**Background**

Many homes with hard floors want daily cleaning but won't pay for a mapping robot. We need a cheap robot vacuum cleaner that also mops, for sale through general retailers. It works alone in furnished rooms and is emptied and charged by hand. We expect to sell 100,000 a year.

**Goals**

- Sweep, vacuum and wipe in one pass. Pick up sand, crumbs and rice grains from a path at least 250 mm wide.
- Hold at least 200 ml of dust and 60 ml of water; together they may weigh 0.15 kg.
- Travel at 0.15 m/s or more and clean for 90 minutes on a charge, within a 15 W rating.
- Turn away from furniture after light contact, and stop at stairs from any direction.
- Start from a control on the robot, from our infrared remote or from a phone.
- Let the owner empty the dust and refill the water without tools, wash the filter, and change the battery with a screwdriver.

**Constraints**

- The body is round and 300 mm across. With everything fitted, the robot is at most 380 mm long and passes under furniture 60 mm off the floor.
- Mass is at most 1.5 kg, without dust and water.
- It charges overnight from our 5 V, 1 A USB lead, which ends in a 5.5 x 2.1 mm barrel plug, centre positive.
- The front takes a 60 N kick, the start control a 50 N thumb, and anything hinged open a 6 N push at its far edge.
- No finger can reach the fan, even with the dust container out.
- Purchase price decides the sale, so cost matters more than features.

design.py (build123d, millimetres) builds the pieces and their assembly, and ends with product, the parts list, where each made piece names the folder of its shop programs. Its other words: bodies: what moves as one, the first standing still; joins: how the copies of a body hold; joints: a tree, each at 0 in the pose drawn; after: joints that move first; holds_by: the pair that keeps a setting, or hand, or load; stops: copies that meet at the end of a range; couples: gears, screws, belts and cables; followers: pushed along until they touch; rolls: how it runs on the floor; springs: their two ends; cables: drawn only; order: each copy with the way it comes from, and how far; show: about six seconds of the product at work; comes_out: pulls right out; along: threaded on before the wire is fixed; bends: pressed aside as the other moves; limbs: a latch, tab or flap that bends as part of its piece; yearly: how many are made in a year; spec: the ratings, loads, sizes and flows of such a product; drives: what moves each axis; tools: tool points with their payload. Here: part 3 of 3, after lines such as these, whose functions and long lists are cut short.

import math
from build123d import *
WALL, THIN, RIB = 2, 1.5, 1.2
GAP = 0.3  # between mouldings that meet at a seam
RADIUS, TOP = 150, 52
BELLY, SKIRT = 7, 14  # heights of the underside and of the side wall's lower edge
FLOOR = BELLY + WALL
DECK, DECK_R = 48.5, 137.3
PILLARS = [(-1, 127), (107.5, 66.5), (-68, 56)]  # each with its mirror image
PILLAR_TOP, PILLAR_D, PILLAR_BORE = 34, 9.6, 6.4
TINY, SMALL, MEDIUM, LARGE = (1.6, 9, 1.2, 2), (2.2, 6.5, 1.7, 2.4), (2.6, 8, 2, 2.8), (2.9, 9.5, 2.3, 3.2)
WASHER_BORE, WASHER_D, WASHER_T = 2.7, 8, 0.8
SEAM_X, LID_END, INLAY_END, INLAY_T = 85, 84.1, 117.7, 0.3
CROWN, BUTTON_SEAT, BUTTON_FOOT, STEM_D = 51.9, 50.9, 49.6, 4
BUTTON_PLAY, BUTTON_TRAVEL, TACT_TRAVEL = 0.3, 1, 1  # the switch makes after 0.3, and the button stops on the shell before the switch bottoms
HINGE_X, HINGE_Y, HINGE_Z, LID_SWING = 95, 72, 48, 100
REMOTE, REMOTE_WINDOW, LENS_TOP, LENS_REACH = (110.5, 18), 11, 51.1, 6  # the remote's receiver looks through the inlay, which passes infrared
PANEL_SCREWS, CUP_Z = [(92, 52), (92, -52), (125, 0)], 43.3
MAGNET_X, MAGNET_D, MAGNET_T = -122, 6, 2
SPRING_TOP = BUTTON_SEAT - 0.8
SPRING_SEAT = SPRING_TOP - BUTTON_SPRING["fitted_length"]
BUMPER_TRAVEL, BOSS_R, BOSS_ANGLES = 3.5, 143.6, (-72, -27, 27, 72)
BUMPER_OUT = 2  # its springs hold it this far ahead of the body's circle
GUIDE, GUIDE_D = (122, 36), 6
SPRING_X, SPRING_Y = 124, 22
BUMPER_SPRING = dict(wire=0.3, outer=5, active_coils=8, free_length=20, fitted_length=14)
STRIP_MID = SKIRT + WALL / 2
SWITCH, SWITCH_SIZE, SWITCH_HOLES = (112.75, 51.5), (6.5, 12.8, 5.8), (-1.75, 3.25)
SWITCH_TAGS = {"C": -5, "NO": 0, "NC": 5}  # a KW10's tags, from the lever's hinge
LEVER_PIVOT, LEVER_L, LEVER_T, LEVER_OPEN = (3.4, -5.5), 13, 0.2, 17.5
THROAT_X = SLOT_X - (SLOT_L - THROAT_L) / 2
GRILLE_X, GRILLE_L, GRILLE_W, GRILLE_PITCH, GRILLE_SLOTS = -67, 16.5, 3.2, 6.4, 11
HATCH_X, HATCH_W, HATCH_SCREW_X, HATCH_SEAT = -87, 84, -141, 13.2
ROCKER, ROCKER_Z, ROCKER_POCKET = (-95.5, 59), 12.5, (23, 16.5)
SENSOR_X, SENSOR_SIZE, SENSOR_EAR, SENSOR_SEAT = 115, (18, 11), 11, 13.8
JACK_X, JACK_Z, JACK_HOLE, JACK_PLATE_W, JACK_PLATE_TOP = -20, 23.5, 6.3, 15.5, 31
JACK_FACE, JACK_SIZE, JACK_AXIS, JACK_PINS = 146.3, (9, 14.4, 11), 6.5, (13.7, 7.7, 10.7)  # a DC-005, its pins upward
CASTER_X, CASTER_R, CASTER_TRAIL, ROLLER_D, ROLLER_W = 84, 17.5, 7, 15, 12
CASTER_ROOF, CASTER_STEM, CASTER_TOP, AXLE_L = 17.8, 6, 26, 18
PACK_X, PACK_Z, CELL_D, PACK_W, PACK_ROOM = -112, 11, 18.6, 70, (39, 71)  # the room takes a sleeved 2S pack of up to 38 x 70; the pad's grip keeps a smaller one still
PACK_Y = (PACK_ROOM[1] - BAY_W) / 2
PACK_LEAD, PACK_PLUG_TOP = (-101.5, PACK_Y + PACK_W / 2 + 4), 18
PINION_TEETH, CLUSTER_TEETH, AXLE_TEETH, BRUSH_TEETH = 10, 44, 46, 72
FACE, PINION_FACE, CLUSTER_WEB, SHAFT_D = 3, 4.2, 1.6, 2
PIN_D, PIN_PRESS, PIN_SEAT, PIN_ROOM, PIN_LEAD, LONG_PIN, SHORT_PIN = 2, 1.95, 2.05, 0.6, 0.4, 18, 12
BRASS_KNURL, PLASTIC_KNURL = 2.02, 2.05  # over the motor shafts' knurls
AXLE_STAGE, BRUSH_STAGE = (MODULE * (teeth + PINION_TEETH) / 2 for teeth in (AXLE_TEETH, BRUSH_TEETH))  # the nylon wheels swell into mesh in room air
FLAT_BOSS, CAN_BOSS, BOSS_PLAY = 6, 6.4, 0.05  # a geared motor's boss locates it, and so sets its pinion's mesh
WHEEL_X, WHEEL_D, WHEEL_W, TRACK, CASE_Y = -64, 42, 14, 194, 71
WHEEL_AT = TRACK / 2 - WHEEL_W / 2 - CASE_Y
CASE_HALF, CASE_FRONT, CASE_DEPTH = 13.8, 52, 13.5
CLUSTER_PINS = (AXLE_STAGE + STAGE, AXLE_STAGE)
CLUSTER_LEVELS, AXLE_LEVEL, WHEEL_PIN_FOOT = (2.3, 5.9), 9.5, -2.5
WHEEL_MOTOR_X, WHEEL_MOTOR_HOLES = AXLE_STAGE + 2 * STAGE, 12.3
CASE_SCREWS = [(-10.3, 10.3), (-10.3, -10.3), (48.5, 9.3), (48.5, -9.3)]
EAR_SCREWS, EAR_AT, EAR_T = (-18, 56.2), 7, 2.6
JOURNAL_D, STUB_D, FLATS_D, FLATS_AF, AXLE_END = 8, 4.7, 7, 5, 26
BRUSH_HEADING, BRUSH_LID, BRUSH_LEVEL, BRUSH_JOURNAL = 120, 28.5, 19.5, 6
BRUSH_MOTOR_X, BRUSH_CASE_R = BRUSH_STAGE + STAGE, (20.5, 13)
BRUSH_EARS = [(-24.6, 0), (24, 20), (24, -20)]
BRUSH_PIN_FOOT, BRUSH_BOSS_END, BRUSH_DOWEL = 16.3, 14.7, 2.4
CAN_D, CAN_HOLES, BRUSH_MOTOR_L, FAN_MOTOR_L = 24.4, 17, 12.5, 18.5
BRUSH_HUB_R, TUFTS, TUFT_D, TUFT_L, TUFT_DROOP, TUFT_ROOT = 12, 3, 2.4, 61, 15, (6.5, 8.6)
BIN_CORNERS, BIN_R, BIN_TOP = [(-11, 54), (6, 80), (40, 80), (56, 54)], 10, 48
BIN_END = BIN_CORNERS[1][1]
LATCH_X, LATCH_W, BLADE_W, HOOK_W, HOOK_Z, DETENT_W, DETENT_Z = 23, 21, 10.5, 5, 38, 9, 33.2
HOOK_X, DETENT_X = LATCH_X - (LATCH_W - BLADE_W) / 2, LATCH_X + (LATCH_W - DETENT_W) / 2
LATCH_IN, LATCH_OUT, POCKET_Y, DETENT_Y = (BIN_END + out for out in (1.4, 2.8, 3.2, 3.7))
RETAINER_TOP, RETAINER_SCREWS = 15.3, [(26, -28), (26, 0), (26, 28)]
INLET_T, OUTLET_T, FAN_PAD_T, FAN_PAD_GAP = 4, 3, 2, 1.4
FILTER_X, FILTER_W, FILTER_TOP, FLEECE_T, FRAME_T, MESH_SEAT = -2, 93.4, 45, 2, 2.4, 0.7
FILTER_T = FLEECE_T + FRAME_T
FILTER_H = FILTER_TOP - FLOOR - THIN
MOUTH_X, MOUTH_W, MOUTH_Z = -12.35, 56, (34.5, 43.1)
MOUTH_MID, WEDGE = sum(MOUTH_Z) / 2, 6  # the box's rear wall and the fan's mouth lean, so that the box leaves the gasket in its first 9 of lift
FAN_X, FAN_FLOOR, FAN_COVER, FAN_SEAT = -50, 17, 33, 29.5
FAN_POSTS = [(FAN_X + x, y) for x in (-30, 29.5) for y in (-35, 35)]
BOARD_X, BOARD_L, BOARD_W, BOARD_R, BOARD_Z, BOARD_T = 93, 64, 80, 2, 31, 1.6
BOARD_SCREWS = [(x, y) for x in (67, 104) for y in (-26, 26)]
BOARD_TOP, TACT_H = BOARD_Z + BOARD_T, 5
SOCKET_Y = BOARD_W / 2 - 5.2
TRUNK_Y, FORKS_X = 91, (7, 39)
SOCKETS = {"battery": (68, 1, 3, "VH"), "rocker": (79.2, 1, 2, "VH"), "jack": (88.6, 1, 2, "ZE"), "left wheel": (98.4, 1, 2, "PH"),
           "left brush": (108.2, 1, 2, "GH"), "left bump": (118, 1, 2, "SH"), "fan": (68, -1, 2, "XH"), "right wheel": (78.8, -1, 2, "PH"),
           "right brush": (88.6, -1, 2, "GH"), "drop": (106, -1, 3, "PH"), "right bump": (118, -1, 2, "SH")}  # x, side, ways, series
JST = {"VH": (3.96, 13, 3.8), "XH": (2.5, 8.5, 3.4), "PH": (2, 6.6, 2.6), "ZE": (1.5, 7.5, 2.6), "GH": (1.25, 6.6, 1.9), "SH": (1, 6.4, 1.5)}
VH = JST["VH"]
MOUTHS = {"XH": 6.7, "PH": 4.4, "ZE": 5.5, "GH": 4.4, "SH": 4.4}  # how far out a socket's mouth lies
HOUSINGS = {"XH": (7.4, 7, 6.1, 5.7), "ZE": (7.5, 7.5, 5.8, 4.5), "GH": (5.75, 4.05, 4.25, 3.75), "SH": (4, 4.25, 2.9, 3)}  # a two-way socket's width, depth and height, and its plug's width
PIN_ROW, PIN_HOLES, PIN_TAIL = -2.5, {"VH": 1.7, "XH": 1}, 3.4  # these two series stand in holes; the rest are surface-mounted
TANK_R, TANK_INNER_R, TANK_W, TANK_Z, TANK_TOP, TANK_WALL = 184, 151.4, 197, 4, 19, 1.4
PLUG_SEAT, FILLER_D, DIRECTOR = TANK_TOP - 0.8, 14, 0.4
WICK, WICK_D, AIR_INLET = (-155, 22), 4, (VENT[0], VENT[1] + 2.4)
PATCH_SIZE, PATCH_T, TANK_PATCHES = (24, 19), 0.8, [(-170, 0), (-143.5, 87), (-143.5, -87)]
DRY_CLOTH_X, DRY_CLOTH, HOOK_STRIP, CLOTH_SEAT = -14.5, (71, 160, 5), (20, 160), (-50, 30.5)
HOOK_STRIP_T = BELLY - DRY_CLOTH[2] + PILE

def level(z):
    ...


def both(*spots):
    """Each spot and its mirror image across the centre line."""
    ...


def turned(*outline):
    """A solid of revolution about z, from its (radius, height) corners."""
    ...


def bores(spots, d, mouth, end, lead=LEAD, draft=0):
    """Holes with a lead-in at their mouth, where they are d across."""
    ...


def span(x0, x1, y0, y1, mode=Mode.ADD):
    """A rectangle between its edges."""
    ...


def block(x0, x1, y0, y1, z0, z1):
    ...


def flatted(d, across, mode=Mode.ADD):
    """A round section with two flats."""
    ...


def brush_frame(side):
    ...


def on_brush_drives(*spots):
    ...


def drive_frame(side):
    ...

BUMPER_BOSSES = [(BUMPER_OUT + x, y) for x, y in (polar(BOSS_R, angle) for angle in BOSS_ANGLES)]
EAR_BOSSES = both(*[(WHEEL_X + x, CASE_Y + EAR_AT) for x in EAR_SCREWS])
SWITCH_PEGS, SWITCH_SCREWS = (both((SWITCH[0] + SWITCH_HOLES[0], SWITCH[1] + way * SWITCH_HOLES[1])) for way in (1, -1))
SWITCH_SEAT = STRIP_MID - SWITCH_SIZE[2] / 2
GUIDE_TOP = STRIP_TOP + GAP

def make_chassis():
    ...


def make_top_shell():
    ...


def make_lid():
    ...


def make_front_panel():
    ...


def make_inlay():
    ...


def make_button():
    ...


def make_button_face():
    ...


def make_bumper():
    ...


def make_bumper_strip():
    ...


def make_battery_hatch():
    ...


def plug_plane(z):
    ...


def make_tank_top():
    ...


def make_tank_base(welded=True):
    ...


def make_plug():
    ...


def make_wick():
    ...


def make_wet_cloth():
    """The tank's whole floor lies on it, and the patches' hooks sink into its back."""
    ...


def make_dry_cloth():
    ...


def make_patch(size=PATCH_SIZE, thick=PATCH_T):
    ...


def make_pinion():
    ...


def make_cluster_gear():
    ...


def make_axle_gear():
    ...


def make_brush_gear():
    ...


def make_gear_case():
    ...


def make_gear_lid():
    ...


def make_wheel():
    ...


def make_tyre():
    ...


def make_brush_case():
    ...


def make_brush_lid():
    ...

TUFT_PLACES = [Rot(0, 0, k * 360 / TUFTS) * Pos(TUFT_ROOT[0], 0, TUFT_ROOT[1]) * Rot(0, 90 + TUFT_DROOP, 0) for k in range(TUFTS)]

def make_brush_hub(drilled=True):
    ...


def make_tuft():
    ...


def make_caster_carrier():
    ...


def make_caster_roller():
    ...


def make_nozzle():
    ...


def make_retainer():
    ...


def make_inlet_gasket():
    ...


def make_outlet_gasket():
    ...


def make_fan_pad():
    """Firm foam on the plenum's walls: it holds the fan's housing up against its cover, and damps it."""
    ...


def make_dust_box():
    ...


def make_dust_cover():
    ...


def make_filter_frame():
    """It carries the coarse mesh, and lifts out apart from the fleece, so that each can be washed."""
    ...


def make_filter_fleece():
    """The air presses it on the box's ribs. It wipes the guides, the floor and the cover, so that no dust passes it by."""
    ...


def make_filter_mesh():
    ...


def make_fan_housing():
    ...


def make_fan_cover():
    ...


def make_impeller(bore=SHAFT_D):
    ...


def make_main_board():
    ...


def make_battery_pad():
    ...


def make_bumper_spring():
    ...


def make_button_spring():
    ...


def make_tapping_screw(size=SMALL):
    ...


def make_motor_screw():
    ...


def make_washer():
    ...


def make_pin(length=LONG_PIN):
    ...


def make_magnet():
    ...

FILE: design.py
def make_motor(length=BRUSH_MOTOR_L, flat=False):
    """The can of a brushed motor: its face on z = 0, two M2 holes in the face, and two tags behind."""
    with BuildPart() as motor:
        with BuildSketch():
            if flat:
                with Locations(Rot(0, 0, 90)):
                    flatted(20.4, 15.4)
            else:
                Circle(CAN_D / 2)
        extrude(amount=-length)
        boss = (FLAT_BOSS if flat else CAN_BOSS) / 2
        add(turned((0, 0), (boss, 0), (boss, THIN), (0, THIN)))
        with BuildSketch(level(-length)):
            with Locations(*((-4, 6), (4, 6)) if flat else ((9, -2), (9, 2))):
                Rectangle(2, 1)
        extrude(amount=-2.5 if flat else -1.5)
        add(turned((0, 1 - length), (1.05, 1 - length), (1.05, 2 - length), (6.4, 2 - length), (6.4, -3.6), (1.05, -3.6), (1.05, THIN), (0, THIN)), mode=Mode.SUBTRACT)
        with BuildSketch():
            with Locations(*both((0, (WHEEL_MOTOR_HOLES if flat else CAN_HOLES) / 2))):
                Circle(1)
        extrude(amount=-3.2, mode=Mode.SUBTRACT)
    return motor.part


def make_rotor(length=BRUSH_MOTOR_L, shaft=7, knurl_d=BRASS_KNURL):
    """Armature and shaft; the shaft's free end is knurled."""
    r, knurl = SHAFT_D / 2, knurl_d / 2
    return turned((0, 1.1 - length), (r, 1.1 - length), (r, 2.1 - length), (6, 2.1 - length), (6, -3.7), (r, -3.7), (r, THIN), (knurl, THIN + 0.2),
                  (knurl, shaft - 0.2), (r - 0.2, shaft), (0, shaft))


def make_battery():
    with BuildPart() as pack:
        with BuildSketch(Plane.XZ):
            with Locations((0, CELL_D / 2)):
                SlotCenterToCenter(CELL_D, CELL_D)
        extrude(amount=PACK_W / 2, both=True)
        # protection board with a JST VH socket, and the loom's plug in it
        x, y = PACK_LEAD[0] - PACK_X, PACK_LEAD[1] - PACK_Y
        add(block(x - 5.9, x + 5.9, PACK_W / 2, PACK_W / 2 + 8.5, 1.5, PACK_PLUG_TOP - 6))
        add(block(x - 5.8, x + 5.8, y - 3.2, y + 3.2, PACK_PLUG_TOP - 6, PACK_PLUG_TOP))
    return pack.part


def make_rocker_body():
    with BuildPart() as body:
        add(block(-9.5, 9.5, -6.35, 6.35, 0, 11))
        add(block(-10.5, 10.5, -7.5, 7.5, -2, 0))
        add(block(-8.4, 8.4, -5.1, 5.1, -2, 4), mode=Mode.SUBTRACT)
        # spring barbs and tags
        for side in (1, -1):
            add(block(side * 8.4, side * 9.5, -2.5, 2.5, 0.5, 9), mode=Mode.SUBTRACT)
            with BuildSketch(Plane.XZ):
                Polygon(*[(side * x, z) for x, z in ((9.3, THIN), (10.1, THIN), (9.5, 9), (8.9, 9))], align=None)
            extrude(amount=2, both=True)
        for x in (0, 7):
            add(block(x - 0.4, x + 0.4, -2.4, 2.4, 11, 17))
        with BuildSketch(Plane.XZ):
            Circle(1.05)
        extrude(amount=6.35, both=True, mode=Mode.SUBTRACT)
    return body.part


def make_rocker():
    with BuildPart() as rocker:
        with BuildSketch(Plane.XZ):
            Polygon((-7.6, -2.2), (0, -2.6), (7.2, -5), (7.4, 0.2), (0, 2.4), (-7.2, 2.4), align=None)
        extrude(amount=5, both=True)
        with BuildSketch(Plane.XZ):
            Circle(1)
        extrude(amount=6.2, both=True)
    return rocker.part


def make_jack():
    w, depth, h = JACK_SIZE
    with BuildPart() as jack:
        add(block(-w / 2, w / 2, -3.5, 0, JACK_AXIS - h, JACK_AXIS))
        with BuildSketch(Plane.XZ):
            Circle(w / 2)
            span(-w / 2, w / 2, 0, JACK_AXIS)
        extrude(amount=depth)
        with BuildSketch(Plane.XZ):
            Circle(JACK_HOLE / 2)
            Circle(1, mode=Mode.SUBTRACT)
        extrude(amount=9.5, mode=Mode.SUBTRACT)
        # pins of the centre and the sleeve, and the unused switch pin on the flank
        for y in JACK_PINS[:2]:
            add(block(-1.25, 1.25, -y - 0.2, 0.2 - y, JACK_AXIS, JACK_AXIS + 3.5))
        add(block(w / 2, w / 2 + 0.4, -JACK_PINS[2] - 1.25, 1.25 - JACK_PINS[2], 3, JACK_AXIS + 3.5))
    return jack.part


def make_receiver():
    """A TSOP38238 on a spacer, its leads bent so that the lens looks up."""
    face, back = LENS_TOP - 2, LENS_TOP - 4.8
    with BuildPart() as receiver:
        add(block(-2.75, 4.2, -2.5, 2.5, back, face))
        with Locations((0, 0, face)):
            Sphere(2)
        for y in (-2.54, 0, 2.54):
            add(block(3, LENS_REACH + 0.2, y - 0.25, y + 0.25, back + 1, back + 1.4))
            add(block(LENS_REACH - 0.2, LENS_REACH + 0.2, y - 0.25, y + 0.25, back - 1, back + 1))
        add(block(LENS_REACH - THIN, LENS_REACH + THIN, -3.7, 3.7, BOARD_TOP, back - 1))
    return receiver.part


def make_drop_sensor():
    with BuildPart() as sensor:
        with BuildSketch(level(SENSOR_SEAT)):
            SlotOverall(*SENSOR_SIZE, rotation=90)
        extrude(amount=BELLY + 0.6 - SENSOR_SEAT)
        with BuildSketch(level(SENSOR_SEAT)):
            RectangleRounded(14, 21, 2)
            with Locations((SENSOR_EAR / 2, 0)):
                SlotCenterToCenter(SENSOR_EAR, 5.5)
            with Locations((SENSOR_EAR, 0)):
                Circle(SMALL[3] / 2, mode=Mode.SUBTRACT)
        extrude(amount=THIN)
        add(block(-2.5, 2.5, -9, -5, SENSOR_SEAT + THIN, SENSOR_SEAT + 5))
        # emitter and receiver, each in its own bore
        with Locations(*both((0, 3.6))):
            add(turned((0, BELLY + 0.9), (1.2, BELLY + 1.3), (1.6, BELLY + 2.4), (2.6, BELLY + 2.4), (2.6, BELLY), (0, BELLY)), mode=Mode.SUBTRACT)
    return sensor.part


def make_bump_switch():
    with BuildPart() as switch:
        Box(*SWITCH_SIZE)
        with Locations(*both(SWITCH_HOLES)):
            Hole(1)
        for y in SWITCH_TAGS.values():
            add(block(-SWITCH_SIZE[0] / 2 - 3.2, -SWITCH_SIZE[0] / 2, y - 0.45, y + 0.45, -0.3, 0.3))
        for side in (1, -1):
            add(block(SWITCH_SIZE[0] / 2, LEVER_PIVOT[0] + 0.8, -SWITCH_SIZE[1] / 2, LEVER_PIVOT[1] + 0.9, side * 2.05, side * SWITCH_SIZE[2] / 2))
        with Locations((*LEVER_PIVOT, 0)):
            Hole(0.45)
    return switch.part


def make_switch_lever():
    with BuildPart() as lever:
        add(block(-LEVER_T / 2, LEVER_T / 2, 0, LEVER_L, -2, 2))
        Cylinder(0.4, SWITCH_SIZE[2])
    return lever.part


def make_tact_switch():
    with BuildPart() as switch:
        add(block(-3, 3, -3, 3, 0, 3.4))
        for x, y in both((4, 2.25), (-4, 2.25)):
            add(block(x - 1, x + 1, y - 0.35, y + 0.35, 0, 0.3))
        bores([(0, 0)], 3.6, 3.4, 2 - TACT_TRAVEL, 0.1)
    return switch.part


def make_tact_plunger():
    return turned((0, 2), (1.75, 2), (1.75, TACT_H), (0, TACT_H))


def make_connector(ways=2):
    """A JST PH side-entry socket with its plug in; the leads leave toward +y."""
    half = ways + 1.95
    with BuildPart() as connector:
        add(block(-half, half, -1.6, MOUTHS["PH"], 0, 5.5))
        add(block(1 - half, half - 1, MOUTHS["PH"], 6.6, 0.6, 5))
        add(block(-0.6, 0.6, 1, 6.6, 5, 5.9))
        for k in range(ways):
            add(block(2 * k - ways + 0.7, 2 * k - ways + 1.3, -4.4, -1.6, 0, 0.4))
    return connector.part


def make_power_connector(ways=2):
    """A JST VH side-entry socket with its plug latched in; the leads leave toward +y."""
    half = ways * VH[0] / 2
    with BuildPart() as connector:
        add(block(-half, half, PIN_ROW - 2, PIN_ROW + 5.7, 0, 8.5))
        add(block(0.2 - half, half - 0.2, 0, VH[1], 0.6, 7))
        add(block(-2.5, 2.5, 0, VH[1] - 3, 7, 9.7))
        with BuildSketch():
            with Locations((0, PIN_ROW)), GridLocations(VH[0], 0, ways, 1):
                Rectangle(1.1, 1.1)
        extrude(amount=-PIN_TAIL)
    return connector.part


def make_keyed_connector(series):
    """A two-way JST XH, ZE, GH or SH side-entry socket with its plug in; the leads leave toward +y."""
    (pitch, out, up), (width, depth, height, plug_width), mouth = JST[series], HOUSINGS[series], MOUTHS[series]
    back = mouth - depth
    with BuildPart() as connector:
        add(block(-width / 2, width / 2, back, mouth, 0, height))
        add(block(-plug_width / 2, plug_width / 2, mouth, out, 0.3, height - 0.2))
        for x in (-pitch / 2, pitch / 2):
            if series in PIN_HOLES:
                add(block(x - 0.3, x + 0.3, PIN_ROW, back, up - 0.3, up + 0.3))
                add(block(x - 0.3, x + 0.3, PIN_ROW - 0.3, PIN_ROW + 0.3, -PIN_TAIL, up + 0.3))
            else:
                add(block(x - 0.1, x + 0.1, back - 0.8, back, 0, 0.3))
    return connector.part


# Where the copies lie; of each pair the left one comes first

SIDES = {"left": 1, "right": -1}
OVER = Rot(180, 0, 0)
DRIVES, BRUSHES = [drive_frame(side) for side in SIDES.values()], [brush_frame(side) for side in SIDES.values()]
WHEEL_MOTORS = [drive * Pos(WHEEL_MOTOR_X, 0, 0) * Rot(0, 0, turn) for drive, turn in zip(DRIVES, (180, 0))]
BRUSH_MOTORS = [brush * Pos(BRUSH_MOTOR_X, 0, BRUSH_LID + THIN) * Rot(0, 180, 0) for brush in BRUSHES]
FAN_MOTOR = Pos(FAN_X, 0, FAN_SEAT) * Rot(0, 0, -90)
CLUSTERS = [drive * Pos(x, 0, z) for drive in DRIVES for x, z in zip(CLUSTER_PINS, CLUSTER_LEVELS)] + [brush * Pos(BRUSH_STAGE, 0, BRUSH_LEVEL + 7) * OVER for brush in BRUSHES]
SWITCHES = [Pos(SWITCH[0], side * SWITCH[1], STRIP_MID) * Rot(90 - 90 * side, 0, 0) for side in SIDES.values()]
LEVERS = [switch * Pos(*LEVER_PIVOT) * Rot(0, 0, -LEVER_OPEN) for switch in SWITCHES]
ROLLER = Pos(CASTER_X - CASTER_TRAIL, 0, ROLLER_D / 2) * Rot(90, 0, 0)
UPRIGHT = Plane.YZ.location
FILTER = Pos(FILTER_X, 0, FILTER_TOP - FILTER_H / 2) * UPRIGHT
CONNECTORS = {name: Pos(x, side * SOCKET_Y, BOARD_TOP) * Rot(0, 0, 90 - 90 * side) for name, (x, side, ways, series) in SOCKETS.items()}


def at(spots, z, turn=Location()):
    return [Pos(x, y, z) * turn for x, y in spots]


FASTENERS = {
    "Switch screw": {"switches": at(SWITCH_SCREWS, SWITCH_SEAT + SWITCH_SIZE[2])},
    "Small screw": {"retainer": at(RETAINER_SCREWS, RETAINER_TOP), "sensor": at([(SENSOR_X + SENSOR_EAR, 0)], SENSOR_SEAT + THIN), "panel": at(PANEL_SCREWS, CUP_Z, OVER),
                    "bumper": at(BUMPER_BOSSES, SKIRT, OVER), "hatch": at([(HATCH_SCREW_X, 0)], HATCH_SEAT - THIN, OVER),
                    **{f"{side} case": [drive * place for place in at(CASE_SCREWS, CASE_DEPTH + THIN)] for side, drive in zip(SIDES, DRIVES)}},
    "Medium screw": {"fan": at(FAN_POSTS, FAN_COVER + THIN), "brushes": at(on_brush_drives(*BRUSH_EARS), BRUSH_LID + THIN), "drives": at(EAR_BOSSES, (WHEEL_D + EAR_T) / 2),
                     "board": at(BOARD_SCREWS, BOARD_TOP), **{f"{side} wheel": [drive * Pos(0, 0, AXLE_END + 0.2 + THIN)] for side, drive in zip(SIDES, DRIVES)},
                     "caster": at([(CASTER_X, 0)], CASTER_TOP + WASHER_T), "guides": at(both(GUIDE), GUIDE_TOP + WASHER_T)},
    "Shell screw": {"shell": at(both(*PILLARS), PILLAR_TOP - WALL, OVER)},
    "Motor screw": {**{f"{side} wheel motor": [motor * place for place in at(both((0, WHEEL_MOTOR_HOLES / 2)), THIN)] for side, motor in zip(SIDES, WHEEL_MOTORS)},
                    **{name: [motor * place for place in at(both((0, CAN_HOLES / 2)), THIN)] for name, motor in zip(("left brush motor", "right brush motor", "fan motor"), (*BRUSH_MOTORS, FAN_MOTOR))}},
}


def screw_places(piece):
    return [place for places in FASTENERS[piece].values() for place in places]


def screws(job):
    """The names of the screws that do one job."""
    for piece, jobs in FASTENERS.items():
        names = [name for name, places in jobs.items() for _ in places]
        if job in jobs:
            return [f"{piece}-{k}" for k, name in enumerate(names, 1) if name == job]


def copies(piece, first, last):
    return [f"{piece}-{k}" for k in range(first, last + 1)]


def placed(piece, places):
    return [place * piece for place in places]


if __name__ == "__main__":
    assembly = Compound(children=[
        Location() * make_chassis(),  # Chassis-1
        Location() * make_top_shell(),  # Top shell-1
        Location() * make_front_panel(),  # Front panel-1
        Pos(0, 0, TOP - INLAY_T) * make_inlay(),  # Inlay-1
        Location() * make_lid(),  # Lid-1
        *placed(make_magnet(), [Pos(MAGNET_X, 0, z) for z in (DECK - MAGNET_T - 0.1, DECK + 0.1)]),  # Magnet
        Pos(SEAM_X, 0, 0) * make_button(),  # Button-1
        Pos(SEAM_X, 0, CROWN) * make_button_face(),  # Button face-1
        Pos(SEAM_X, 0, SPRING_SEAT) * make_button_spring(),  # Button spring-1
        Location() * make_bumper(),  # Bumper-1
        Location() * make_bumper_strip(),  # Bumper strip-1
        *placed(make_bumper_spring(), at(both((SPRING_X, SPRING_Y)), STRIP_MID, UPRIGHT)),  # Bumper spring
        *placed(make_bump_switch(), SWITCHES),  # Bump switch
        *placed(make_switch_lever(), LEVERS),  # Switch lever
        Location() * make_battery_hatch(),  # Battery hatch-1
        Pos(PACK_X, PACK_Y, PACK_Z) * make_battery(),  # Battery-1
        Pos(PACK_X, PACK_Y, PACK_Z + CELL_D) * make_battery_pad(),  # Battery pad-1
        Pos(*ROCKER, ROCKER_Z) * make_rocker_body(),  # Rocker switch-1
        Pos(*ROCKER, ROCKER_Z) * make_rocker(),  # Rocker-1
        Pos(JACK_X, JACK_FACE, JACK_Z) * make_jack(),  # Charge jack-1
        Pos(SENSOR_X, 0, 0) * make_drop_sensor(),  # Drop sensor-1
        Pos(BOARD_X, 0, BOARD_Z) * make_main_board(),  # Main board-1
        Pos(SEAM_X, 0, BOARD_TOP) * make_tact_switch(),  # Tact switch-1
        Pos(SEAM_X, 0, BOARD_TOP) * make_tact_plunger(),  # Tact plunger-1
        Pos(*REMOTE) * make_receiver(),  # Remote receiver-1
        *placed(make_connector(2), [CONNECTORS[f"{side} wheel"] for side in SIDES]),  # Two-way connector
        CONNECTORS["drop"] * make_connector(3),  # Three-way connector-1
        CONNECTORS["battery"] * make_power_connector(3),  # Battery connector-1
        CONNECTORS["rocker"] * make_power_connector(2),  # Rocker connector-1
        CONNECTORS["fan"] * make_keyed_connector("XH"),  # Fan connector-1
        CONNECTORS["jack"] * make_keyed_connector("ZE"),  # Jack connector-1
        *placed(make_keyed_connector("GH"), [CONNECTORS[f"{side} brush"] for side in SIDES]),  # Brush connector
        *placed(make_keyed_connector("SH"), [CONNECTORS[f"{side} bump"] for side in SIDES]),  # Bump connector
        *placed(make_gear_case(), DRIVES),  # Gear case
        *placed(make_gear_lid(), DRIVES),  # Gear lid
        *placed(make_motor(25, flat=True), WHEEL_MOTORS),  # Wheel motor
        *placed(make_rotor(25), WHEEL_MOTORS),  # Wheel rotor
        *placed(make_pinion(), [motor * Pos(0, 0, z) for motors, z in ((WHEEL_MOTORS, 2), (BRUSH_MOTORS, 3)) for motor in motors]),  # Pinion
        *placed(make_cluster_gear(), CLUSTERS),  # Cluster gear
        *placed(make_pin(LONG_PIN), [drive * Pos(x, 0, WHEEL_PIN_FOOT) for drive in DRIVES for x in CLUSTER_PINS]),  # Long pin
        *placed(make_axle_gear(), DRIVES),  # Axle gear
        *placed(make_wheel(), [drive * Pos(0, 0, WHEEL_AT) for drive in DRIVES]),  # Wheel
        *placed(make_tyre(), [drive * Pos(0, 0, WHEEL_AT) for drive in DRIVES]),  # Tyre
        *placed(make_brush_case(), BRUSHES),  # Brush case
        *placed(make_brush_lid(), BRUSHES),  # Brush lid
        *placed(make_motor(), BRUSH_MOTORS),  # Brush motor
        *placed(make_rotor(), BRUSH_MOTORS),  # Brush rotor
        *placed(make_pin(SHORT_PIN), [brush * Pos(BRUSH_STAGE, 0, BRUSH_PIN_FOOT) for brush in BRUSHES]),  # Short pin
        *placed(make_brush_gear(), BRUSHES),  # Brush gear
        *placed(make_brush_hub(), BRUSHES),  # Brush hub
        *placed(make_tuft(), [brush * place for brush in BRUSHES for place in TUFT_PLACES]),  # Tuft
        Pos(CASTER_X, 0, 0) * make_caster_carrier(),  # Caster carrier-1
        ROLLER * make_caster_roller(),  # Caster roller-1
        ROLLER * Pos(0, 0, -AXLE_L / 2) * make_pin(AXLE_L),  # Caster axle-1
        Location() * make_nozzle(),  # Nozzle-1
        Location() * make_retainer(),  # Retainer-1
        Pos(0, 0, RETAINER_TOP) * make_inlet_gasket(),  # Inlet gasket-1
        Location() * make_dust_box(),  # Dust box-1
        Location() * make_dust_cover(),  # Dust cover-1
        FILTER * Pos(0, 0, FLEECE_T) * make_filter_frame(),  # Filter frame-1
        FILTER * make_filter_fleece(),  # Filter fleece-1
        FILTER * Pos(0, 0, FILTER_T - MESH_SEAT) * make_filter_mesh(),  # Filter mesh-1
        Pos(MOUTH_X, 0, MOUTH_MID) * Rot(0, -WEDGE, 0) * UPRIGHT * make_outlet_gasket(),  # Outlet gasket-1
        Pos(FAN_X, 0, 0) * make_fan_housing(),  # Fan housing-1
        Pos(FAN_X, 0, FAN_FLOOR - FAN_PAD_T) * make_fan_pad(),  # Fan pad-1
        Pos(FAN_X, 0, 0) * make_fan_cover(),  # Fan cover-1
        Pos(FAN_X, 0, 0) * make_impeller(),  # Impeller-1
        FAN_MOTOR * make_motor(FAN_MOTOR_L),  # Fan motor-1
        FAN_MOTOR * make_rotor(FAN_MOTOR_L, 8, PLASTIC_KNURL),  # Fan rotor-1
        Location() * make_tank_top(),  # Tank top-1
        Location() * make_tank_base(),  # Tank base-1
        plug_plane(PLUG_SEAT).location * make_plug(),  # Plug-1
        *placed(make_wick(), at(both(WICK), TANK_Z - THIN)),  # Wick
        *placed(make_patch(), at(TANK_PATCHES, TANK_Z - PATCH_T)),  # Patch
        Pos(DRY_CLOTH_X, 0, BELLY - HOOK_STRIP_T) * make_patch(HOOK_STRIP, HOOK_STRIP_T),  # Hook strip-1
        Location() * make_wet_cloth(),  # Wet cloth-1
        Pos(DRY_CLOTH_X, 0, 0) * make_dry_cloth(),  # Dry cloth-1
        *placed(make_tapping_screw(SMALL), screw_places("Small screw")),  # Small screw
        *placed(make_tapping_screw(MEDIUM), screw_places("Medium screw")),  # Medium screw
        *placed(make_tapping_screw(LARGE), screw_places("Shell screw")),  # Shell screw
        *placed(make_tapping_screw(TINY), screw_places("Switch screw")),  # Switch screw
        *placed(make_motor_screw(), screw_places("Motor screw")),  # Motor screw
        *placed(make_washer(), at([(CASTER_X, 0)], CASTER_TOP) + at(both(GUIDE), GUIDE_TOP)),  # Washer
    ])


# The looms

def lead(corners, colour, d):
    """One wire through its corners, each rounded to a radius of four diameters."""
    corners, through = [Vector(*corner) for corner in corners], []
    ways = [(b - a).normalized() for a, b in zip(corners, corners[1:])]
    stations = [(corners[0], ways[0])]
    for corner, before, after in zip(corners[1:], ways, ways[1:]):
        reach = max(4 * d * math.tan(math.radians(before.get_angle(after)) / 2), 1.5)
        stations += [(corner - before * reach, before), (corner + after * reach, after)]
    for point, way in stations + [(corners[-1], ways[-1])]:
        through.append(["frame", [round(v, 2) for v in point], [round(v, 3) for v in way]])
    return {"d": d, "finish": f"{colour} plastic", "through": through}


def loom(socket, route, approach, terminals, d=1.2):
    """The wires of one plug, side by side along a route, and then by the approach to their terminals."""
    side, (pitch, out, up), wires = SOCKETS[socket][1], JST[SOCKETS[socket][3]], []
    for k, (terminal, colour) in enumerate(zip(terminals, ("red", "black", "yellow")[:len(terminals)][::-side])):
        lane = k - (len(terminals) - 1) / 2
        start = (CONNECTORS[socket] * Pos(pitch * lane * side, out, up)).position
        path = [start + Vector(0, 7.5 * side, 0), *(Vector(x, side * y, z) for x, y, z in route), *(Vector(terminal) + Vector(step) for step in approach), Vector(terminal)]
        for n in range(1, len(route) + 1):
            across = (path[n + 1] - path[n - 1]).cross(Vector(0, 0, side)).normalized()
            path[n] += across * lane * (d + 0.1)
        wires.append(lead([start, *path], colour, d))
    return wires


def trunk(z):
    """The way round the dust well, through the forks."""
    return [(60, 64, z), (45, TRUNK_Y, z), (2, TRUNK_Y, z)]


def spots(place, *points):
    return [tuple((place * Pos(*point)).position) for point in points]

def cables():
    # the battery's loom has a spare loop over the bay, so that the pack comes out through the hatch and is unplugged there
    wires = loom("battery", trunk(42) + [(-26, 58, 42), (-62, 46, 42), (-84, 46, 40), (-84, 4, 39), (-102, 4, 39)], [(0, 0, 11)],
                 [(PACK_LEAD[0] + x, PACK_LEAD[1], PACK_Z + PACK_PLUG_TOP) for x in (-VH[0], 0, VH[0])], 1.6)
    wires += loom("rocker", trunk(40.2) + [(-26, 65, 40.2), (-70, 65, 40.2)], [(0, 0, 10.7)], [(ROCKER[0] + x, ROCKER[1], ROCKER_Z + 17) for x in (7, 0)], 1.6)
    # the jack is centre-positive: the black lead goes to its sleeve, and the red to its centre pin
    wires += loom("jack", trunk(36.5) + [(-16, 98, 36.5)], [(-11, 0, 0)], [(JACK_X - 1.25, JACK_FACE - y, JACK_Z + JACK_AXIS + 2.5) for y in (JACK_PINS[1], JACK_PINS[0])])
    wires += loom("fan", trunk(41) + [(-28, 62, 41)], [(0, -38, 30.8), (0, -38, 0)], spots(FAN_MOTOR, *[(10, y, -FAN_MOTOR_L - 0.8) for y in (2, -2)]), 1.3)
    wires += loom("drop", [], [(0, -41, 6), (0, 0, 6)], [(SENSOR_X + x, -7, SENSOR_SEAT + 5) for x in (-1.5, 0, 1.5)], 0.9)
    for k, (name, side) in enumerate(SIDES.items()):
        wires += loom(f"{name} wheel", trunk(38.3) + [(-23, 64, 38.3)], [(0, 0, 10.8)], spots(WHEEL_MOTORS[k], *[(side * x, 6.5, -26.6) for x in (4, -4)]))
        wires += loom(f"{name} brush", [(73, 64, 39)], [(5, -9 * side, 0)], spots(BRUSH_MOTORS[k], *[(8, side * y, -BRUSH_MOTOR_L - 0.9) for y in (2, -2)]), 1)
        wires += loom(f"{name} bump", [], [(-7, 0, 10), (-7, 0, 0)], spots(SWITCHES[k], *[(-SWITCH_SIZE[0] / 2 - 3.2, SWITCH_TAGS[tag], 0) for tag in ("C", "NO")]), 0.8)
    return wires


# The product

BLACK, TINT, NATURAL = "#1c1c1e plastic", "clear #0060e0", "white plastic"
UP, DOWN = [0, 0, 1], [0, 0, -1]


def made(folder, material="ABS", finish=BLACK, **more):
    return {"folder": folder, "material": material, "finish": finish, **more}


def bought(name, finish, grams, **more):
    return {"bought": name, "finish": finish, "grams": grams, **more}


def motor(name, kind, grams, holes):
    threads = [{"male": False, "d": 2, "pitch": 0.4, "from": [0, y, 0], "to": [0, y, -3.2]} for y in (holes / 2, -holes / 2)]
    return {f"{name} motor": bought(kind, "zinc steel", 0.7 * grams, threads=threads), f"{name} rotor": bought(kind, "steel", 0.3 * grams)}


def put(names, way=UP, travel=45):
    return {"put": [names] if isinstance(names, str) else names, "from": way, "travel": travel}


def hinge(name, place, axis, on="frame", **more):
    return {"name": name, "type": "hinge", "on": on, "moves": name, "at": list(place.position), "axis": axis, **more}


def mesh(follows, drive, teeth, between):
    return {"follows": follows, "drive": drive, "ratio": -teeth / PINION_TEETH, "between": between}


bodies = {"frame": ["Chassis-1"], "lid": ["Lid-1", "Magnet-2"], "button": ["Button-1", "Button face-1"], "plunger": ["Tact plunger-1"],
          "bumper": ["Bumper-1", "Bumper strip-1", *screws("bumper")],
          "dust box": ["Dust box-1", "Dust cover-1", "Filter frame-1", "Filter fleece-1", "Filter mesh-1"], "fan": ["Fan rotor-1", "Impeller-1"], "rocker": ["Rocker-1"],
          "caster": ["Caster carrier-1", "Caster axle-1", "Washer-1", *screws("caster")], "roller": ["Caster roller-1"]}
joints, couples, drives, followers, limbs, joins, drive_groups, brush_groups = [], [], [], [], [], [], [], []
for n, (side, sign) in enumerate(SIDES.items(), 1):
    first, second, third = f"Cluster gear-{2 * n - 1}", f"Cluster gear-{2 * n}", f"Cluster gear-{4 + n}"
    tufts, pins, outward, inward = copies("Tuft", TUFTS * (n - 1) + 1, TUFTS * n), copies("Long pin", 2 * n - 1, 2 * n), [0, sign, 0], [0, -sign, 0]
    bodies |= {f"{side} wheel": [f"Axle gear-{n}", f"Wheel-{n}", f"Tyre-{n}", *screws(f"{side} wheel")], f"{side} second gear": [second], f"{side} first gear": [first],
               f"{side} wheel rotor": [f"Wheel rotor-{n}", f"Pinion-{n}"], f"{side} brush": [f"Brush gear-{n}", f"Brush hub-{n}", *tufts], f"{side} brush gear": [third],
               f"{side} brush rotor": [f"Brush rotor-{n}", f"Pinion-{n + 2}"], f"{side} lever": [f"Switch lever-{n}"]}
    joints += [hinge(f"{side} wheel", DRIVES[n - 1] * Pos(0, 0, AXLE_LEVEL), [0, 1, 0]), hinge(f"{side} second gear", CLUSTERS[2 * n - 1], [0, 1, 0]),
               hinge(f"{side} first gear", CLUSTERS[2 * n - 2], [0, 1, 0]), hinge(f"{side} wheel rotor", WHEEL_MOTORS[n - 1], [0, 1, 0]),
               hinge(f"{side} brush", BRUSHES[n - 1] * Pos(0, 0, BRUSH_LEVEL), UP), hinge(f"{side} brush gear", CLUSTERS[3 + n], UP), hinge(f"{side} brush rotor", BRUSH_MOTORS[n - 1], UP),
               # the switch's own spring returns its lever
               hinge(f"{side} lever", LEVERS[n - 1], [0, 0, sign], range=[0, LEVER_OPEN], holds_by=[f"Bump switch-{n}", f"Switch lever-{n}"])]
    couples += [mesh(f"{side} second gear", f"{side} wheel", AXLE_TEETH, [second, f"Axle gear-{n}"]), mesh(f"{side} first gear", f"{side} second gear", CLUSTER_TEETH, [first, second]),
                mesh(f"{side} wheel rotor", f"{side} first gear", CLUSTER_TEETH, [f"Pinion-{n}", first]), mesh(f"{side} brush gear", f"{side} brush", BRUSH_TEETH, [third, f"Brush gear-{n}"]),
                mesh(f"{side} brush rotor", f"{side} brush gear", CLUSTER_TEETH, [f"Pinion-{n + 2}", third])]
    # wheels: 8000 rpm and 0.8 mN m through 89:1, for 0.2 m/s; brushes: 5000 rpm and 0.6 mN m through 32:1; each mesh loses a tenth
    drives += [{"joint": f"{side} wheel", "by": [f"Wheel motor-{n}", f"Wheel rotor-{n}"], "rated": 0.05, "peak": 0.15, "speed": 540},
               {"joint": f"{side} brush", "by": [f"Brush motor-{n}", f"Brush rotor-{n}"], "rated": 0.015, "peak": 0.05, "speed": 950}]
    limbs += [{"name": f"{side} detent", "of": "Dust cover-1", "at": [DETENT_X, sign * (LATCH_IN + LATCH_OUT) / 2, BIN_TOP], "axis": [-sign, 0, 0], "range": [0, 3],
               "box": [[DETENT_X + way * (DETENT_W / 2 + GAP), y, z] for way, y, z in zip((-1, 1), sorted((sign * BIN_END, sign * (DETENT_Y + GAP))), (DETENT_Z - 3, BIN_TOP - 0.1))]}]
    followers += [{"joint": f"{side} lever", "between": [f"Switch lever-{n}", "Bumper strip-1"], "toward": -1},
                  {"joint": f"{side} detent", "between": [f"{side} detent", "Top shell-1"], "toward": -1}]
    # the tyre is stretched on; the hub's catch is ramped, so that a worn brush pulls off by hand
    joins += [[f"Pinion-{n}", f"Wheel rotor-{n}", "press"], [f"Pinion-{n + 2}", f"Brush rotor-{n}", "press"], [f"Tyre-{n}", f"Wheel-{n}", "press"], [f"Brush hub-{n}", f"Brush gear-{n}", "snap"],
              *[[pin, f"Gear case-{n}", "press"] for pin in pins], [f"Short pin-{n}", f"Brush case-{n}", "press"], [f"Wick-{n}", "Tank base-1", "press"],
              *[[tuft, f"Brush hub-{n}", "press"] for tuft in tufts]]  # each tuft is driven in with a staple that bites into its hole
    drive_groups += [{"group": f"{side} wheel", "steps": [{"put": [f"Wheel-{n}"]}, put(f"Tyre-{n}", outward, 16)]},
                     {"group": f"{side} drive", "steps": [
                         {"put": [f"Gear case-{n}"]}, put([f"Wheel motor-{n}", f"Wheel rotor-{n}"], inward, 12), put(screws(f"{side} wheel motor"), outward, 20), put(f"Pinion-{n}", outward, 15),
                         put(pins, outward, 16), put(first, outward, 16), put(second, outward, 16), put(f"Axle gear-{n}", outward, 16), put(f"Gear lid-{n}", outward, 20),
                         put(screws(f"{side} case"), outward, 20), put(f"@{side} wheel", outward, 16), put(screws(f"{side} wheel"), outward, 16)]}]
    brush_groups += [{"group": f"{side} brush case", "steps": [{"put": [f"Brush case-{n}"]}, put(f"Short pin-{n}", UP, 15), put(f"Brush gear-{n}", UP, 25), put(third, UP, 15)]},
                     {"group": f"{side} brush lid", "steps": [{"put": [f"Brush lid-{n}"]}, put([f"Brush motor-{n}", f"Brush rotor-{n}"], UP, 12),
                                                              put(screws(f"{side} brush motor"), DOWN, 12), put(f"Pinion-{n + 2}", DOWN, 10)]},
                     {"group": f"{side} brush", "steps": [{"put": [f"Brush hub-{n}"]},
                                                          *[put(tuft, list(Plane(BRUSHES[n - 1] * place).z_dir), 10) for tuft, place in zip(tufts, TUFT_PLACES)]]}]

connectors = [*copies("Two-way connector", 1, 2), "Three-way connector-1", "Battery connector-1", "Rocker connector-1",
              "Fan connector-1", "Jack connector-1", *copies("Brush connector", 1, 2), *copies("Bump connector", 1, 2)]
product = {
    "name": "Robot vacuum and mop, 300 mm",
    "yearly": 100000,
    "pieces": {
        "Chassis": made("chassis"), "Top shell": made("top_shell"), "Front panel": made("front_panel"), "Lid": made("lid"), "Bumper": made("bumper"),
        "Bumper strip": made("bumper_strip"), "Battery hatch": made("battery_hatch"), "Button": made("button"),
        # the inlay is a black film that passes the remote's infrared
        "Inlay": made("inlay", "PC", "#0c0c0e plastic"), "Button face": made("button_face", "aluminium 5052-H32", "aluminium"),
        "Button spring": made("button_spring", "stainless steel 304", "stainless steel"), "Bumper spring": made("bumper_spring", "stainless steel 304", "stainless steel"),
        "Gear case": made("gear_case", "acetal (POM)"), "Gear lid": made("gear_lid", "acetal (POM)"), "Wheel": made("wheel"), "Tyre": made("tyre", "TPE", "black rubber"),
        "Pinion": made("pinion", "brass C360", "brass"), "Cluster gear": made("cluster_gear", "acetal (POM)", NATURAL), "Axle gear": made("axle_gear", "PA6", NATURAL),
        "Brush case": made("brush_case", "acetal (POM)"), "Brush lid": made("brush_lid", "acetal (POM)"), "Brush gear": made("brush_gear", "PA6", NATURAL), "Brush hub": made("brush_hub", "PP", "#e0a820 plastic"),
        "Caster carrier": made("caster_carrier", "acetal (POM)"), "Caster roller": made("caster_roller", "TPU"),
        "Nozzle": made("nozzle", "TPE", "black rubber"), "Retainer": made("retainer"),
        # the dust box, its cover and the tank are of MABS, the clear grade of ABS
        "Dust box": made("dust_box", finish="clear"), "Dust cover": made("dust_cover", finish="clear"), "Filter frame": made("filter_frame", finish="grey plastic"),
        # the fleece is a polyester nonwoven and the mesh woven nylon; the gaskets are soft polyurethane foam and the pads firm EVA
        "Filter fleece": made("filter_fleece", "felt", "white felt"), "Filter mesh": made("filter_mesh", "fabric", "grey fabric"),
        "Inlet gasket": made("inlet_gasket", "foam", "dark grey foam"), "Outlet gasket": made("outlet_gasket", "foam", "dark grey foam"), "Battery pad": made("battery_pad", "foam", "dark grey foam"),
        "Fan pad": made("fan_pad", "foam", "dark grey foam"),
        "Fan housing": made("fan_housing"), "Fan cover": made("fan_cover"), "Impeller": made("impeller", finish="#d8dce4 plastic"),
        "Tank top": made("tank_top", finish=TINT), "Tank base": made("tank_base", finish=TINT, set=True), "Plug": made("plug", "silicone", "#10c8e0 plastic"),
        # the wicks meter the water; the cloths are microfibre with a stitched edge, and both of them are fitted at the same time
        "Wick": made("wick", "felt", "#2a86e0 felt"), "Wet cloth": made("wet_cloth", "fabric", "#2a86e0 fabric"), "Dry cloth": made("dry_cloth", "fabric", "#86b4e0 fabric"),
        "Main board": made("main_board", "FR4", "green"),
        **motor("Wheel", "brushed DC motor FF-130, 7.4 V 1 W, 8000 rpm, knurled shaft", 22, WHEEL_MOTOR_HOLES),
        **motor("Brush", "brushed DC motor RF-300, 7.4 V 0.7 W, 5000 rpm, knurled shaft", 22, CAN_HOLES),
        **motor("Fan", "carbon-brush DC fan motor, 320 size, 7.4 V 7 W, 12000 rpm, knurled shaft", 33, CAN_HOLES),
        "Battery": bought("lithium battery pack 2S 18650, 7.4 V 3000 mAh, with protection board, thermistor and JST VH socket", "#2a62c8 plastic", 100),
        "Rocker switch": bought("rocker switch KCD1, 6 A", "black plastic", 3), "Rocker": bought("rocker switch KCD1, 6 A", "#d42018 plastic", 1),
        "Bump switch": bought("lever microswitch KW10, 1 A", "black plastic", 0.7), "Switch lever": bought("lever microswitch KW10, 1 A", "stainless steel", 0.1),
        "Tact switch": bought("soft tact switch 6 x 6 x 5, with overtravel", "black plastic", 0.2), "Tact plunger": bought("soft tact switch 6 x 6 x 5, with overtravel", "black plastic", 0.05),
        "Remote receiver": bought("infrared receiver TSOP38238, 3.3 V, on a spacer", "black plastic", 0.5),
        "Charge jack": bought("DC socket DC-005, 5.5 x 2.1, 5 V 2 A", "black plastic", 1.5),
        "Drop sensor": bought("infrared drop sensor module, 3.3 V", "#4a4a52 plastic", 2),
        "Two-way connector": bought("JST PH connector, 2-way socket and plug, 2 A", NATURAL, 0.4), "Three-way connector": bought("JST PH connector, 3-way socket and plug, 2 A", NATURAL, 0.5),
        "Battery connector": bought("JST VH connector, 3-way socket and plug, 10 A", NATURAL, 2), "Rocker connector": bought("JST VH connector, 2-way socket and plug, 10 A", NATURAL, 1.4),
        "Fan connector": bought("JST XH connector, 2-way socket and plug, 3 A", NATURAL, 0.6), "Jack connector": bought("JST ZE connector, 2-way socket and plug, 2 A", NATURAL, 0.4),
        "Brush connector": bought("JST GH connector, 2-way socket and plug, 1 A", NATURAL, 0.2), "Bump connector": bought("JST SH connector, 2-way socket and plug, 1 A", NATURAL, 0.1),
        "Tuft": bought("nylon bristle tuft 2.4 x 61", "black plastic", 0.25, material="PA6", flexible=True),
        "Patch": bought("self-adhesive hook patch 24 x 19", "black fabric", 0.2, material="fabric"),
        "Hook strip": bought("self-adhesive hook-and-loop strip 160 x 20", "black fabric", 2, material="fabric"),
        "Magnet": {"bought": "MAGNET 6x2"}, "Washer": bought("large washer DIN 9021 M2.5, 2.7 x 8 x 0.8", "zinc steel", 0.3),
        "Long pin": {"bought": "ISO2338 2x18"}, "Short pin": {"bought": "ISO2338 2x12"}, "Caster axle": {"bought": "ISO2338 2x18"},
        "Small screw": {"bought": "TAPPING 2.2x6.5"}, "Medium screw": {"bought": "TAPPING 2.6x8"}, "Shell screw": {"bought": "TAPPING 2.9x9.5"},
        "Switch screw": {"bought": "TAPPING 1.6x9"},
        "Motor screw": {"bought": "ISO7045 M2x4"},  # with a thread-locking patch
    },
    "bodies": bodies,
    "joins": joins + [
        ["Inlay-1", "Front panel-1", "glue"], ["Button face-1", "Button-1", "glue"], ["Magnet-1", "Top shell-1", "glue"], ["Magnet-2", "Lid-1", "glue"],
        ["Battery pad-1", "Battery-1", "glue"], ["Rocker switch-1", "Chassis-1", "snap"], ["Caster axle-1", "Caster carrier-1", "snap"], ["Impeller-1", "Fan rotor-1", "press"],
        ["Inlet gasket-1", "Retainer-1", "glue"], ["Outlet gasket-1", "Fan cover-1", "glue"], ["Fan pad-1", "Fan housing-1", "glue"], ["Dust cover-1", "Dust box-1", "snap"],
        ["Filter mesh-1", "Filter frame-1", "glue"],
        # the tank is welded ultrasonically, and its barbs are ramped, so that it pulls off by hand; it floats 1.6 on its pegs and tilts 3 degrees
        ["Tank top-1", "Tank base-1", "weld"], ["Tank base-1", "Chassis-1", "snap"], ["Plug-1", "Tank top-1", "press"],
        *[[patch, "Tank base-1", "glue"] for patch in copies("Patch", 1, 3)], ["Hook strip-1", "Chassis-1", "glue"],
        # the hooks hold the cloths, which peel off for washing
        *[[patch, "Wet cloth-1", "sew"] for patch in copies("Patch", 1, 3)], ["Hook strip-1", "Dry cloth-1", "sew"],
        *[[part, "Main board-1", "solder"] for part in connectors + ["Tact switch-1", "Remote receiver-1"]]],
    "joints": joints + [
        hinge("fan", FAN_MOTOR, UP),
        hinge("caster", Pos(CASTER_X, 0, CASTER_ROOF), UP),
        hinge("roller", ROLLER, [0, 1, 0], on="caster"),
        # the magnets hold the lid shut, and its weight keeps it open against the stop
        hinge("lid", Pos(HINGE_X, 0, HINGE_Z), [0, 1, 0], range=[0, LID_SWING], holds_by="hand"),
        hinge("rocker", Pos(*ROCKER, ROCKER_Z), [0, 1, 0], range=[-24, 0], holds_by=["Rocker switch-1", "Rocker-1"]),
        # the bumper also yaws by up to two degrees, so that the switch on the side that is struck trips first
        {"name": "bumper", "type": "slide", "on": "frame", "moves": "bumper", "at": [GUIDE[0], 0, STRIP_MID], "axis": [-1, 0, 0], "range": [0, BUMPER_TRAVEL]},
        {"name": "button", "type": "slide", "on": "frame", "moves": "button", "at": [SEAM_X, 0, DECK], "axis": DOWN, "range": [0, BUTTON_TRAVEL]},
        # the switch's own dome returns its plunger
        {"name": "plunger", "type": "slide", "on": "frame", "moves": "plunger", "at": [SEAM_X, 0, BOARD_TOP], "axis": DOWN, "range": [0, TACT_TRAVEL], "holds_by": ["Tact switch-1", "Tact plunger-1"]},
        # it is lifted out by hand; when seated, its two detents hold it down
        {"name": "dust box", "type": "slide", "on": "frame", "moves": "dust box", "at": [20, 0, FLOOR], "axis": UP, "range": [0, 45], "after": {"lid": LID_SWING}, "comes_out": True, "holds_by": "hand"}],
    "limbs": limbs,
    "stops": [{"joint": "lid", "at": 0, "between": ["Lid-1", "Top shell-1"]}, {"joint": "lid", "at": LID_SWING, "between": ["Lid-1", "Top shell-1"]},
              {"joint": "bumper", "at": 0, "between": ["Bumper strip-1", "Chassis-1"]}, {"joint": "bumper", "at": BUMPER_TRAVEL, "between": ["Bumper strip-1", "Chassis-1"]},
              {"joint": "button", "at": 0, "between": ["Button-1", "Front panel-1"]}, {"joint": "button", "at": BUTTON_TRAVEL, "between": ["Button-1", "Top shell-1"]},
              {"joint": "dust box", "at": 0, "between": ["Dust box-1", "Chassis-1"]}],
    "couples": couples,
    # the bristles flick past the ends of the scraper lip and the dry cloth's corners
    "bends": [[tuft, other] for tuft in copies("Tuft", 1, 2 * TUFTS) for other in ("Nozzle-1", "Dry cloth-1")],
    "followers": followers + [{"joint": "plunger", "between": ["Tact plunger-1", "Button-1"], "toward": -1}],
    "drives": drives + [{"joint": "fan", "by": ["Fan motor-1", "Fan rotor-1"], "rated": 0.0035, "peak": 0.006, "speed": 72000}],
    # the payload is the water and the dust, taken together at the tank
    "tools": [{"on": "Tank base-1", "at": [-(TANK_R + TANK_INNER_R) / 2, 0, TANK_Z], "payload_kg": 0.15}],
    "rolls": {"along": [1, 0, 0], "wheels": [["left wheel", "Tyre-1"], ["right wheel", "Tyre-2"], ["roller", "Caster roller-1"]]},
    "springs": [{"copy": "Button spring-1", "from": ["frame", [SEAM_X, 0, SPRING_SEAT]], "to": ["button", [SEAM_X, 0, SPRING_TOP]]},
                *[{"copy": f"Bumper spring-{n}", "from": ["frame", [x, y, STRIP_MID]], "to": ["bumper", [x + BUMPER_SPRING["fitted_length"], y, STRIP_MID]]}
                  for n, (x, y) in enumerate(both((SPRING_X, SPRING_Y)), 1)]],
    # Supply rails
    #   VBUS  5 V, 1 A      USB lead > charge jack > "jack" loom > step-up charger U3 (8.4 V, 0.5 A) > pack
    #   VBAT  7.4 V, 3.5 A  pack > "battery" loom (with its thermistor) > 5 A fuse F1 > "rocker" loom and back, on 10 A plugs and 22 AWG; the rocker cuts every drive
    #   +3V3  3.3 V, 0.5 A  step-down converter U2 from the switched rail > controller and radio U1, remote receiver, buzzer, drop sensor
    # Loads and inputs: 1.5 A with every motor at its rated torque, and 3.4 A with all at their peaks on a full pack. U1 reads the shunts, and stops a motor that stalls
    #   wheel motors, 0.15 A each, limited to 0.43 A     dual H-bridge U4, with a shunt for each > "left wheel" and "right wheel" looms
    #   brush motors, 0.1 A each (0.38 A stalled)        MOSFET Q2 and its shunt > "left brush" and "right brush" looms, wired to turn opposite ways
    #   fan motor, 0.9 A (ramped up at 1.5 A)            MOSFET Q1 and its shunt > "fan" loom
    #   converter U2, 0.1 A (0.25 A when transmitting)
    #   bump switches and drop sensor                    inputs of U1 < "left bump", "right bump" and "drop" looms
    #   start button and remote                          tact switch SW1 and receiver U5 on the board
    "cables": cables(),
    "order": [
        *drive_groups, *brush_groups,
        {"group": "roller", "steps": [{"put": ["Caster roller-1"]}, put("Caster axle-1", [0, 1, 0], 20)]},
        {"group": "caster", "steps": [{"put": ["Caster carrier-1"]}, put("@roller", DOWN, 15)]},
        {"group": "fan", "steps": [{"put": ["Fan housing-1"]}, put(["Fan motor-1", "Fan rotor-1"], DOWN, 25), put(screws("fan motor"), UP, 12), put("Impeller-1", UP, 20), put("Fan pad-1", DOWN, 15)]},
        {"group": "fan cover", "steps": [{"put": ["Fan cover-1"]}, put("Outlet gasket-1", [1, 0, 0], 5)]},
        {"group": "board", "steps": [{"put": ["Main board-1"]}, put(connectors, UP, 10), put(["Tact switch-1", "Tact plunger-1"], UP, 10), put("Remote receiver-1", UP, 10)]},
        {"group": "filter", "steps": [{"put": ["Filter frame-1"]}, put("Filter mesh-1", [1, 0, 0], 5)]},
        {"group": "dust box", "steps": [{"put": ["Dust box-1"]}, put("Filter fleece-1"), put("@filter"), put("Dust cover-1", UP, 20)]},
        {"group": "lid", "steps": [{"put": ["Lid-1"]}, put("Magnet-2", DOWN, 5)]},
        {"group": "button", "steps": [{"put": ["Button-1"]}, put("Button face-1", UP, 5)]},
        {"group": "panel", "steps": [{"put": ["Front panel-1"]}, put("Inlay-1", UP, 5), put("@button", DOWN, 10)]},
        {"group": "top", "steps": [{"put": ["Top shell-1"]}, put("Magnet-1", UP, 5), put("Button spring-1", UP, 10), put("@lid", UP, 25), put("@panel", UP, 20), put(screws("panel"), DOWN, 35)]},
        {"group": "battery", "steps": [{"put": ["Battery-1"]}, put("Battery pad-1", UP, 5)]},
        {"group": "tank", "steps": [{"put": ["Tank base-1"]}, put(["Wick-1", "Wick-2"], DOWN, 6), put("Tank top-1", UP, 15), put("Plug-1", UP, 10),
                                    put(copies("Patch", 1, 3), DOWN, 5), put("Wet cloth-1", DOWN, 5)]},
        {"put": ["Chassis-1"]},
        put("Nozzle-1"), put("Retainer-1"), put(screws("retainer")), put("Inlet gasket-1"),
        put("@caster", DOWN, 25), put("Washer-1"), put(screws("caster")),
        put("Drop sensor-1"), put(screws("sensor")), put(["Rocker switch-1", "Rocker-1"], DOWN, 30), put("Charge jack-1"),
        put(["Bump switch-1", "Switch lever-1"]), put(["Bump switch-2", "Switch lever-2"]), put(screws("switches")),
        put("@left drive"), put("@right drive"), put(screws("drives")),
        put("@left brush case"), put("@right brush case"), put("@left brush lid"), put("@right brush lid"), put(screws("brushes")),
        put("@fan"), put("@fan cover"), put(screws("fan")),
        {"group": "strip", "steps": [{"put": ["Bumper strip-1"]}, put(["Bumper spring-1", "Bumper spring-2"], [-1, 0, 0], 12)]},
        put("@strip"), put(["Washer-2", "Washer-3"]), put(screws("guides")),
        put("@board"), put(screws("board")),
        put("@dust box"), put("@top"), put(screws("shell"), DOWN), put("Bumper-1"), put(screws("bumper"), DOWN, 20),
        put("@battery", DOWN, 30), {"put": ["Battery hatch-1"], "path": [[-3, 0, 0], [0, 0, -15]]}, put(screws("hatch"), DOWN, 15),
        put("@left brush", DOWN, 15), put("@right brush", DOWN, 15), put("Hook strip-1", DOWN, 10), put("Dry cloth-1", DOWN, 10), put("@tank", DOWN, 20)],
    "show": [{"move": {"button": BUTTON_TRAVEL}, "seconds": 0.3}, {"move": {"button": 0}, "seconds": 0.2},
             {"move": {"roll": 300, "left brush": -1440, "right brush": 1440, "fan": 7200}, "seconds": 2, "steady": True},
             {"move": {"bumper": BUMPER_TRAVEL}, "seconds": 0.3},
             {"move": {"bumper": 0, "roll": 200, "left brush": -2160, "right brush": 2160, "fan": 10800}, "seconds": 1},
             {"move": {"lid": LID_SWING}, "seconds": 1}, {"move": {"dust box": 45}, "seconds": 0.7}, {"move": {"dust box": 0}, "seconds": 0.5}, {"move": {"lid": 0}, "seconds": 0.7}],
    "spec": {"size": [RADIUS + BUMPER_OUT + TANK_R, 2 * RADIUS, TOP], "grams": 1200, "volts": 7.4, "watts": 15, "run_hours": 1.5,
             # more than 6 N on the open lid tips the robot onto its nose; the bumper takes a kick, the button a thumb, and a switch's lever 2 N
             "loads": [{"joint": "lid", "newtons": 6}, {"joint": "bumper", "newtons": 60}, {"joint": "button", "newtons": 50}, *[{"joint": f"{side} lever", "newtons": 2} for side in SIDES]],
             "flows": [{"of": "air", "bar": 0.018, "in": [THROAT_X, 0, FLOOR], "out": [GRILLE_X, 0, BELLY + 1], "bore": 3}]},
}
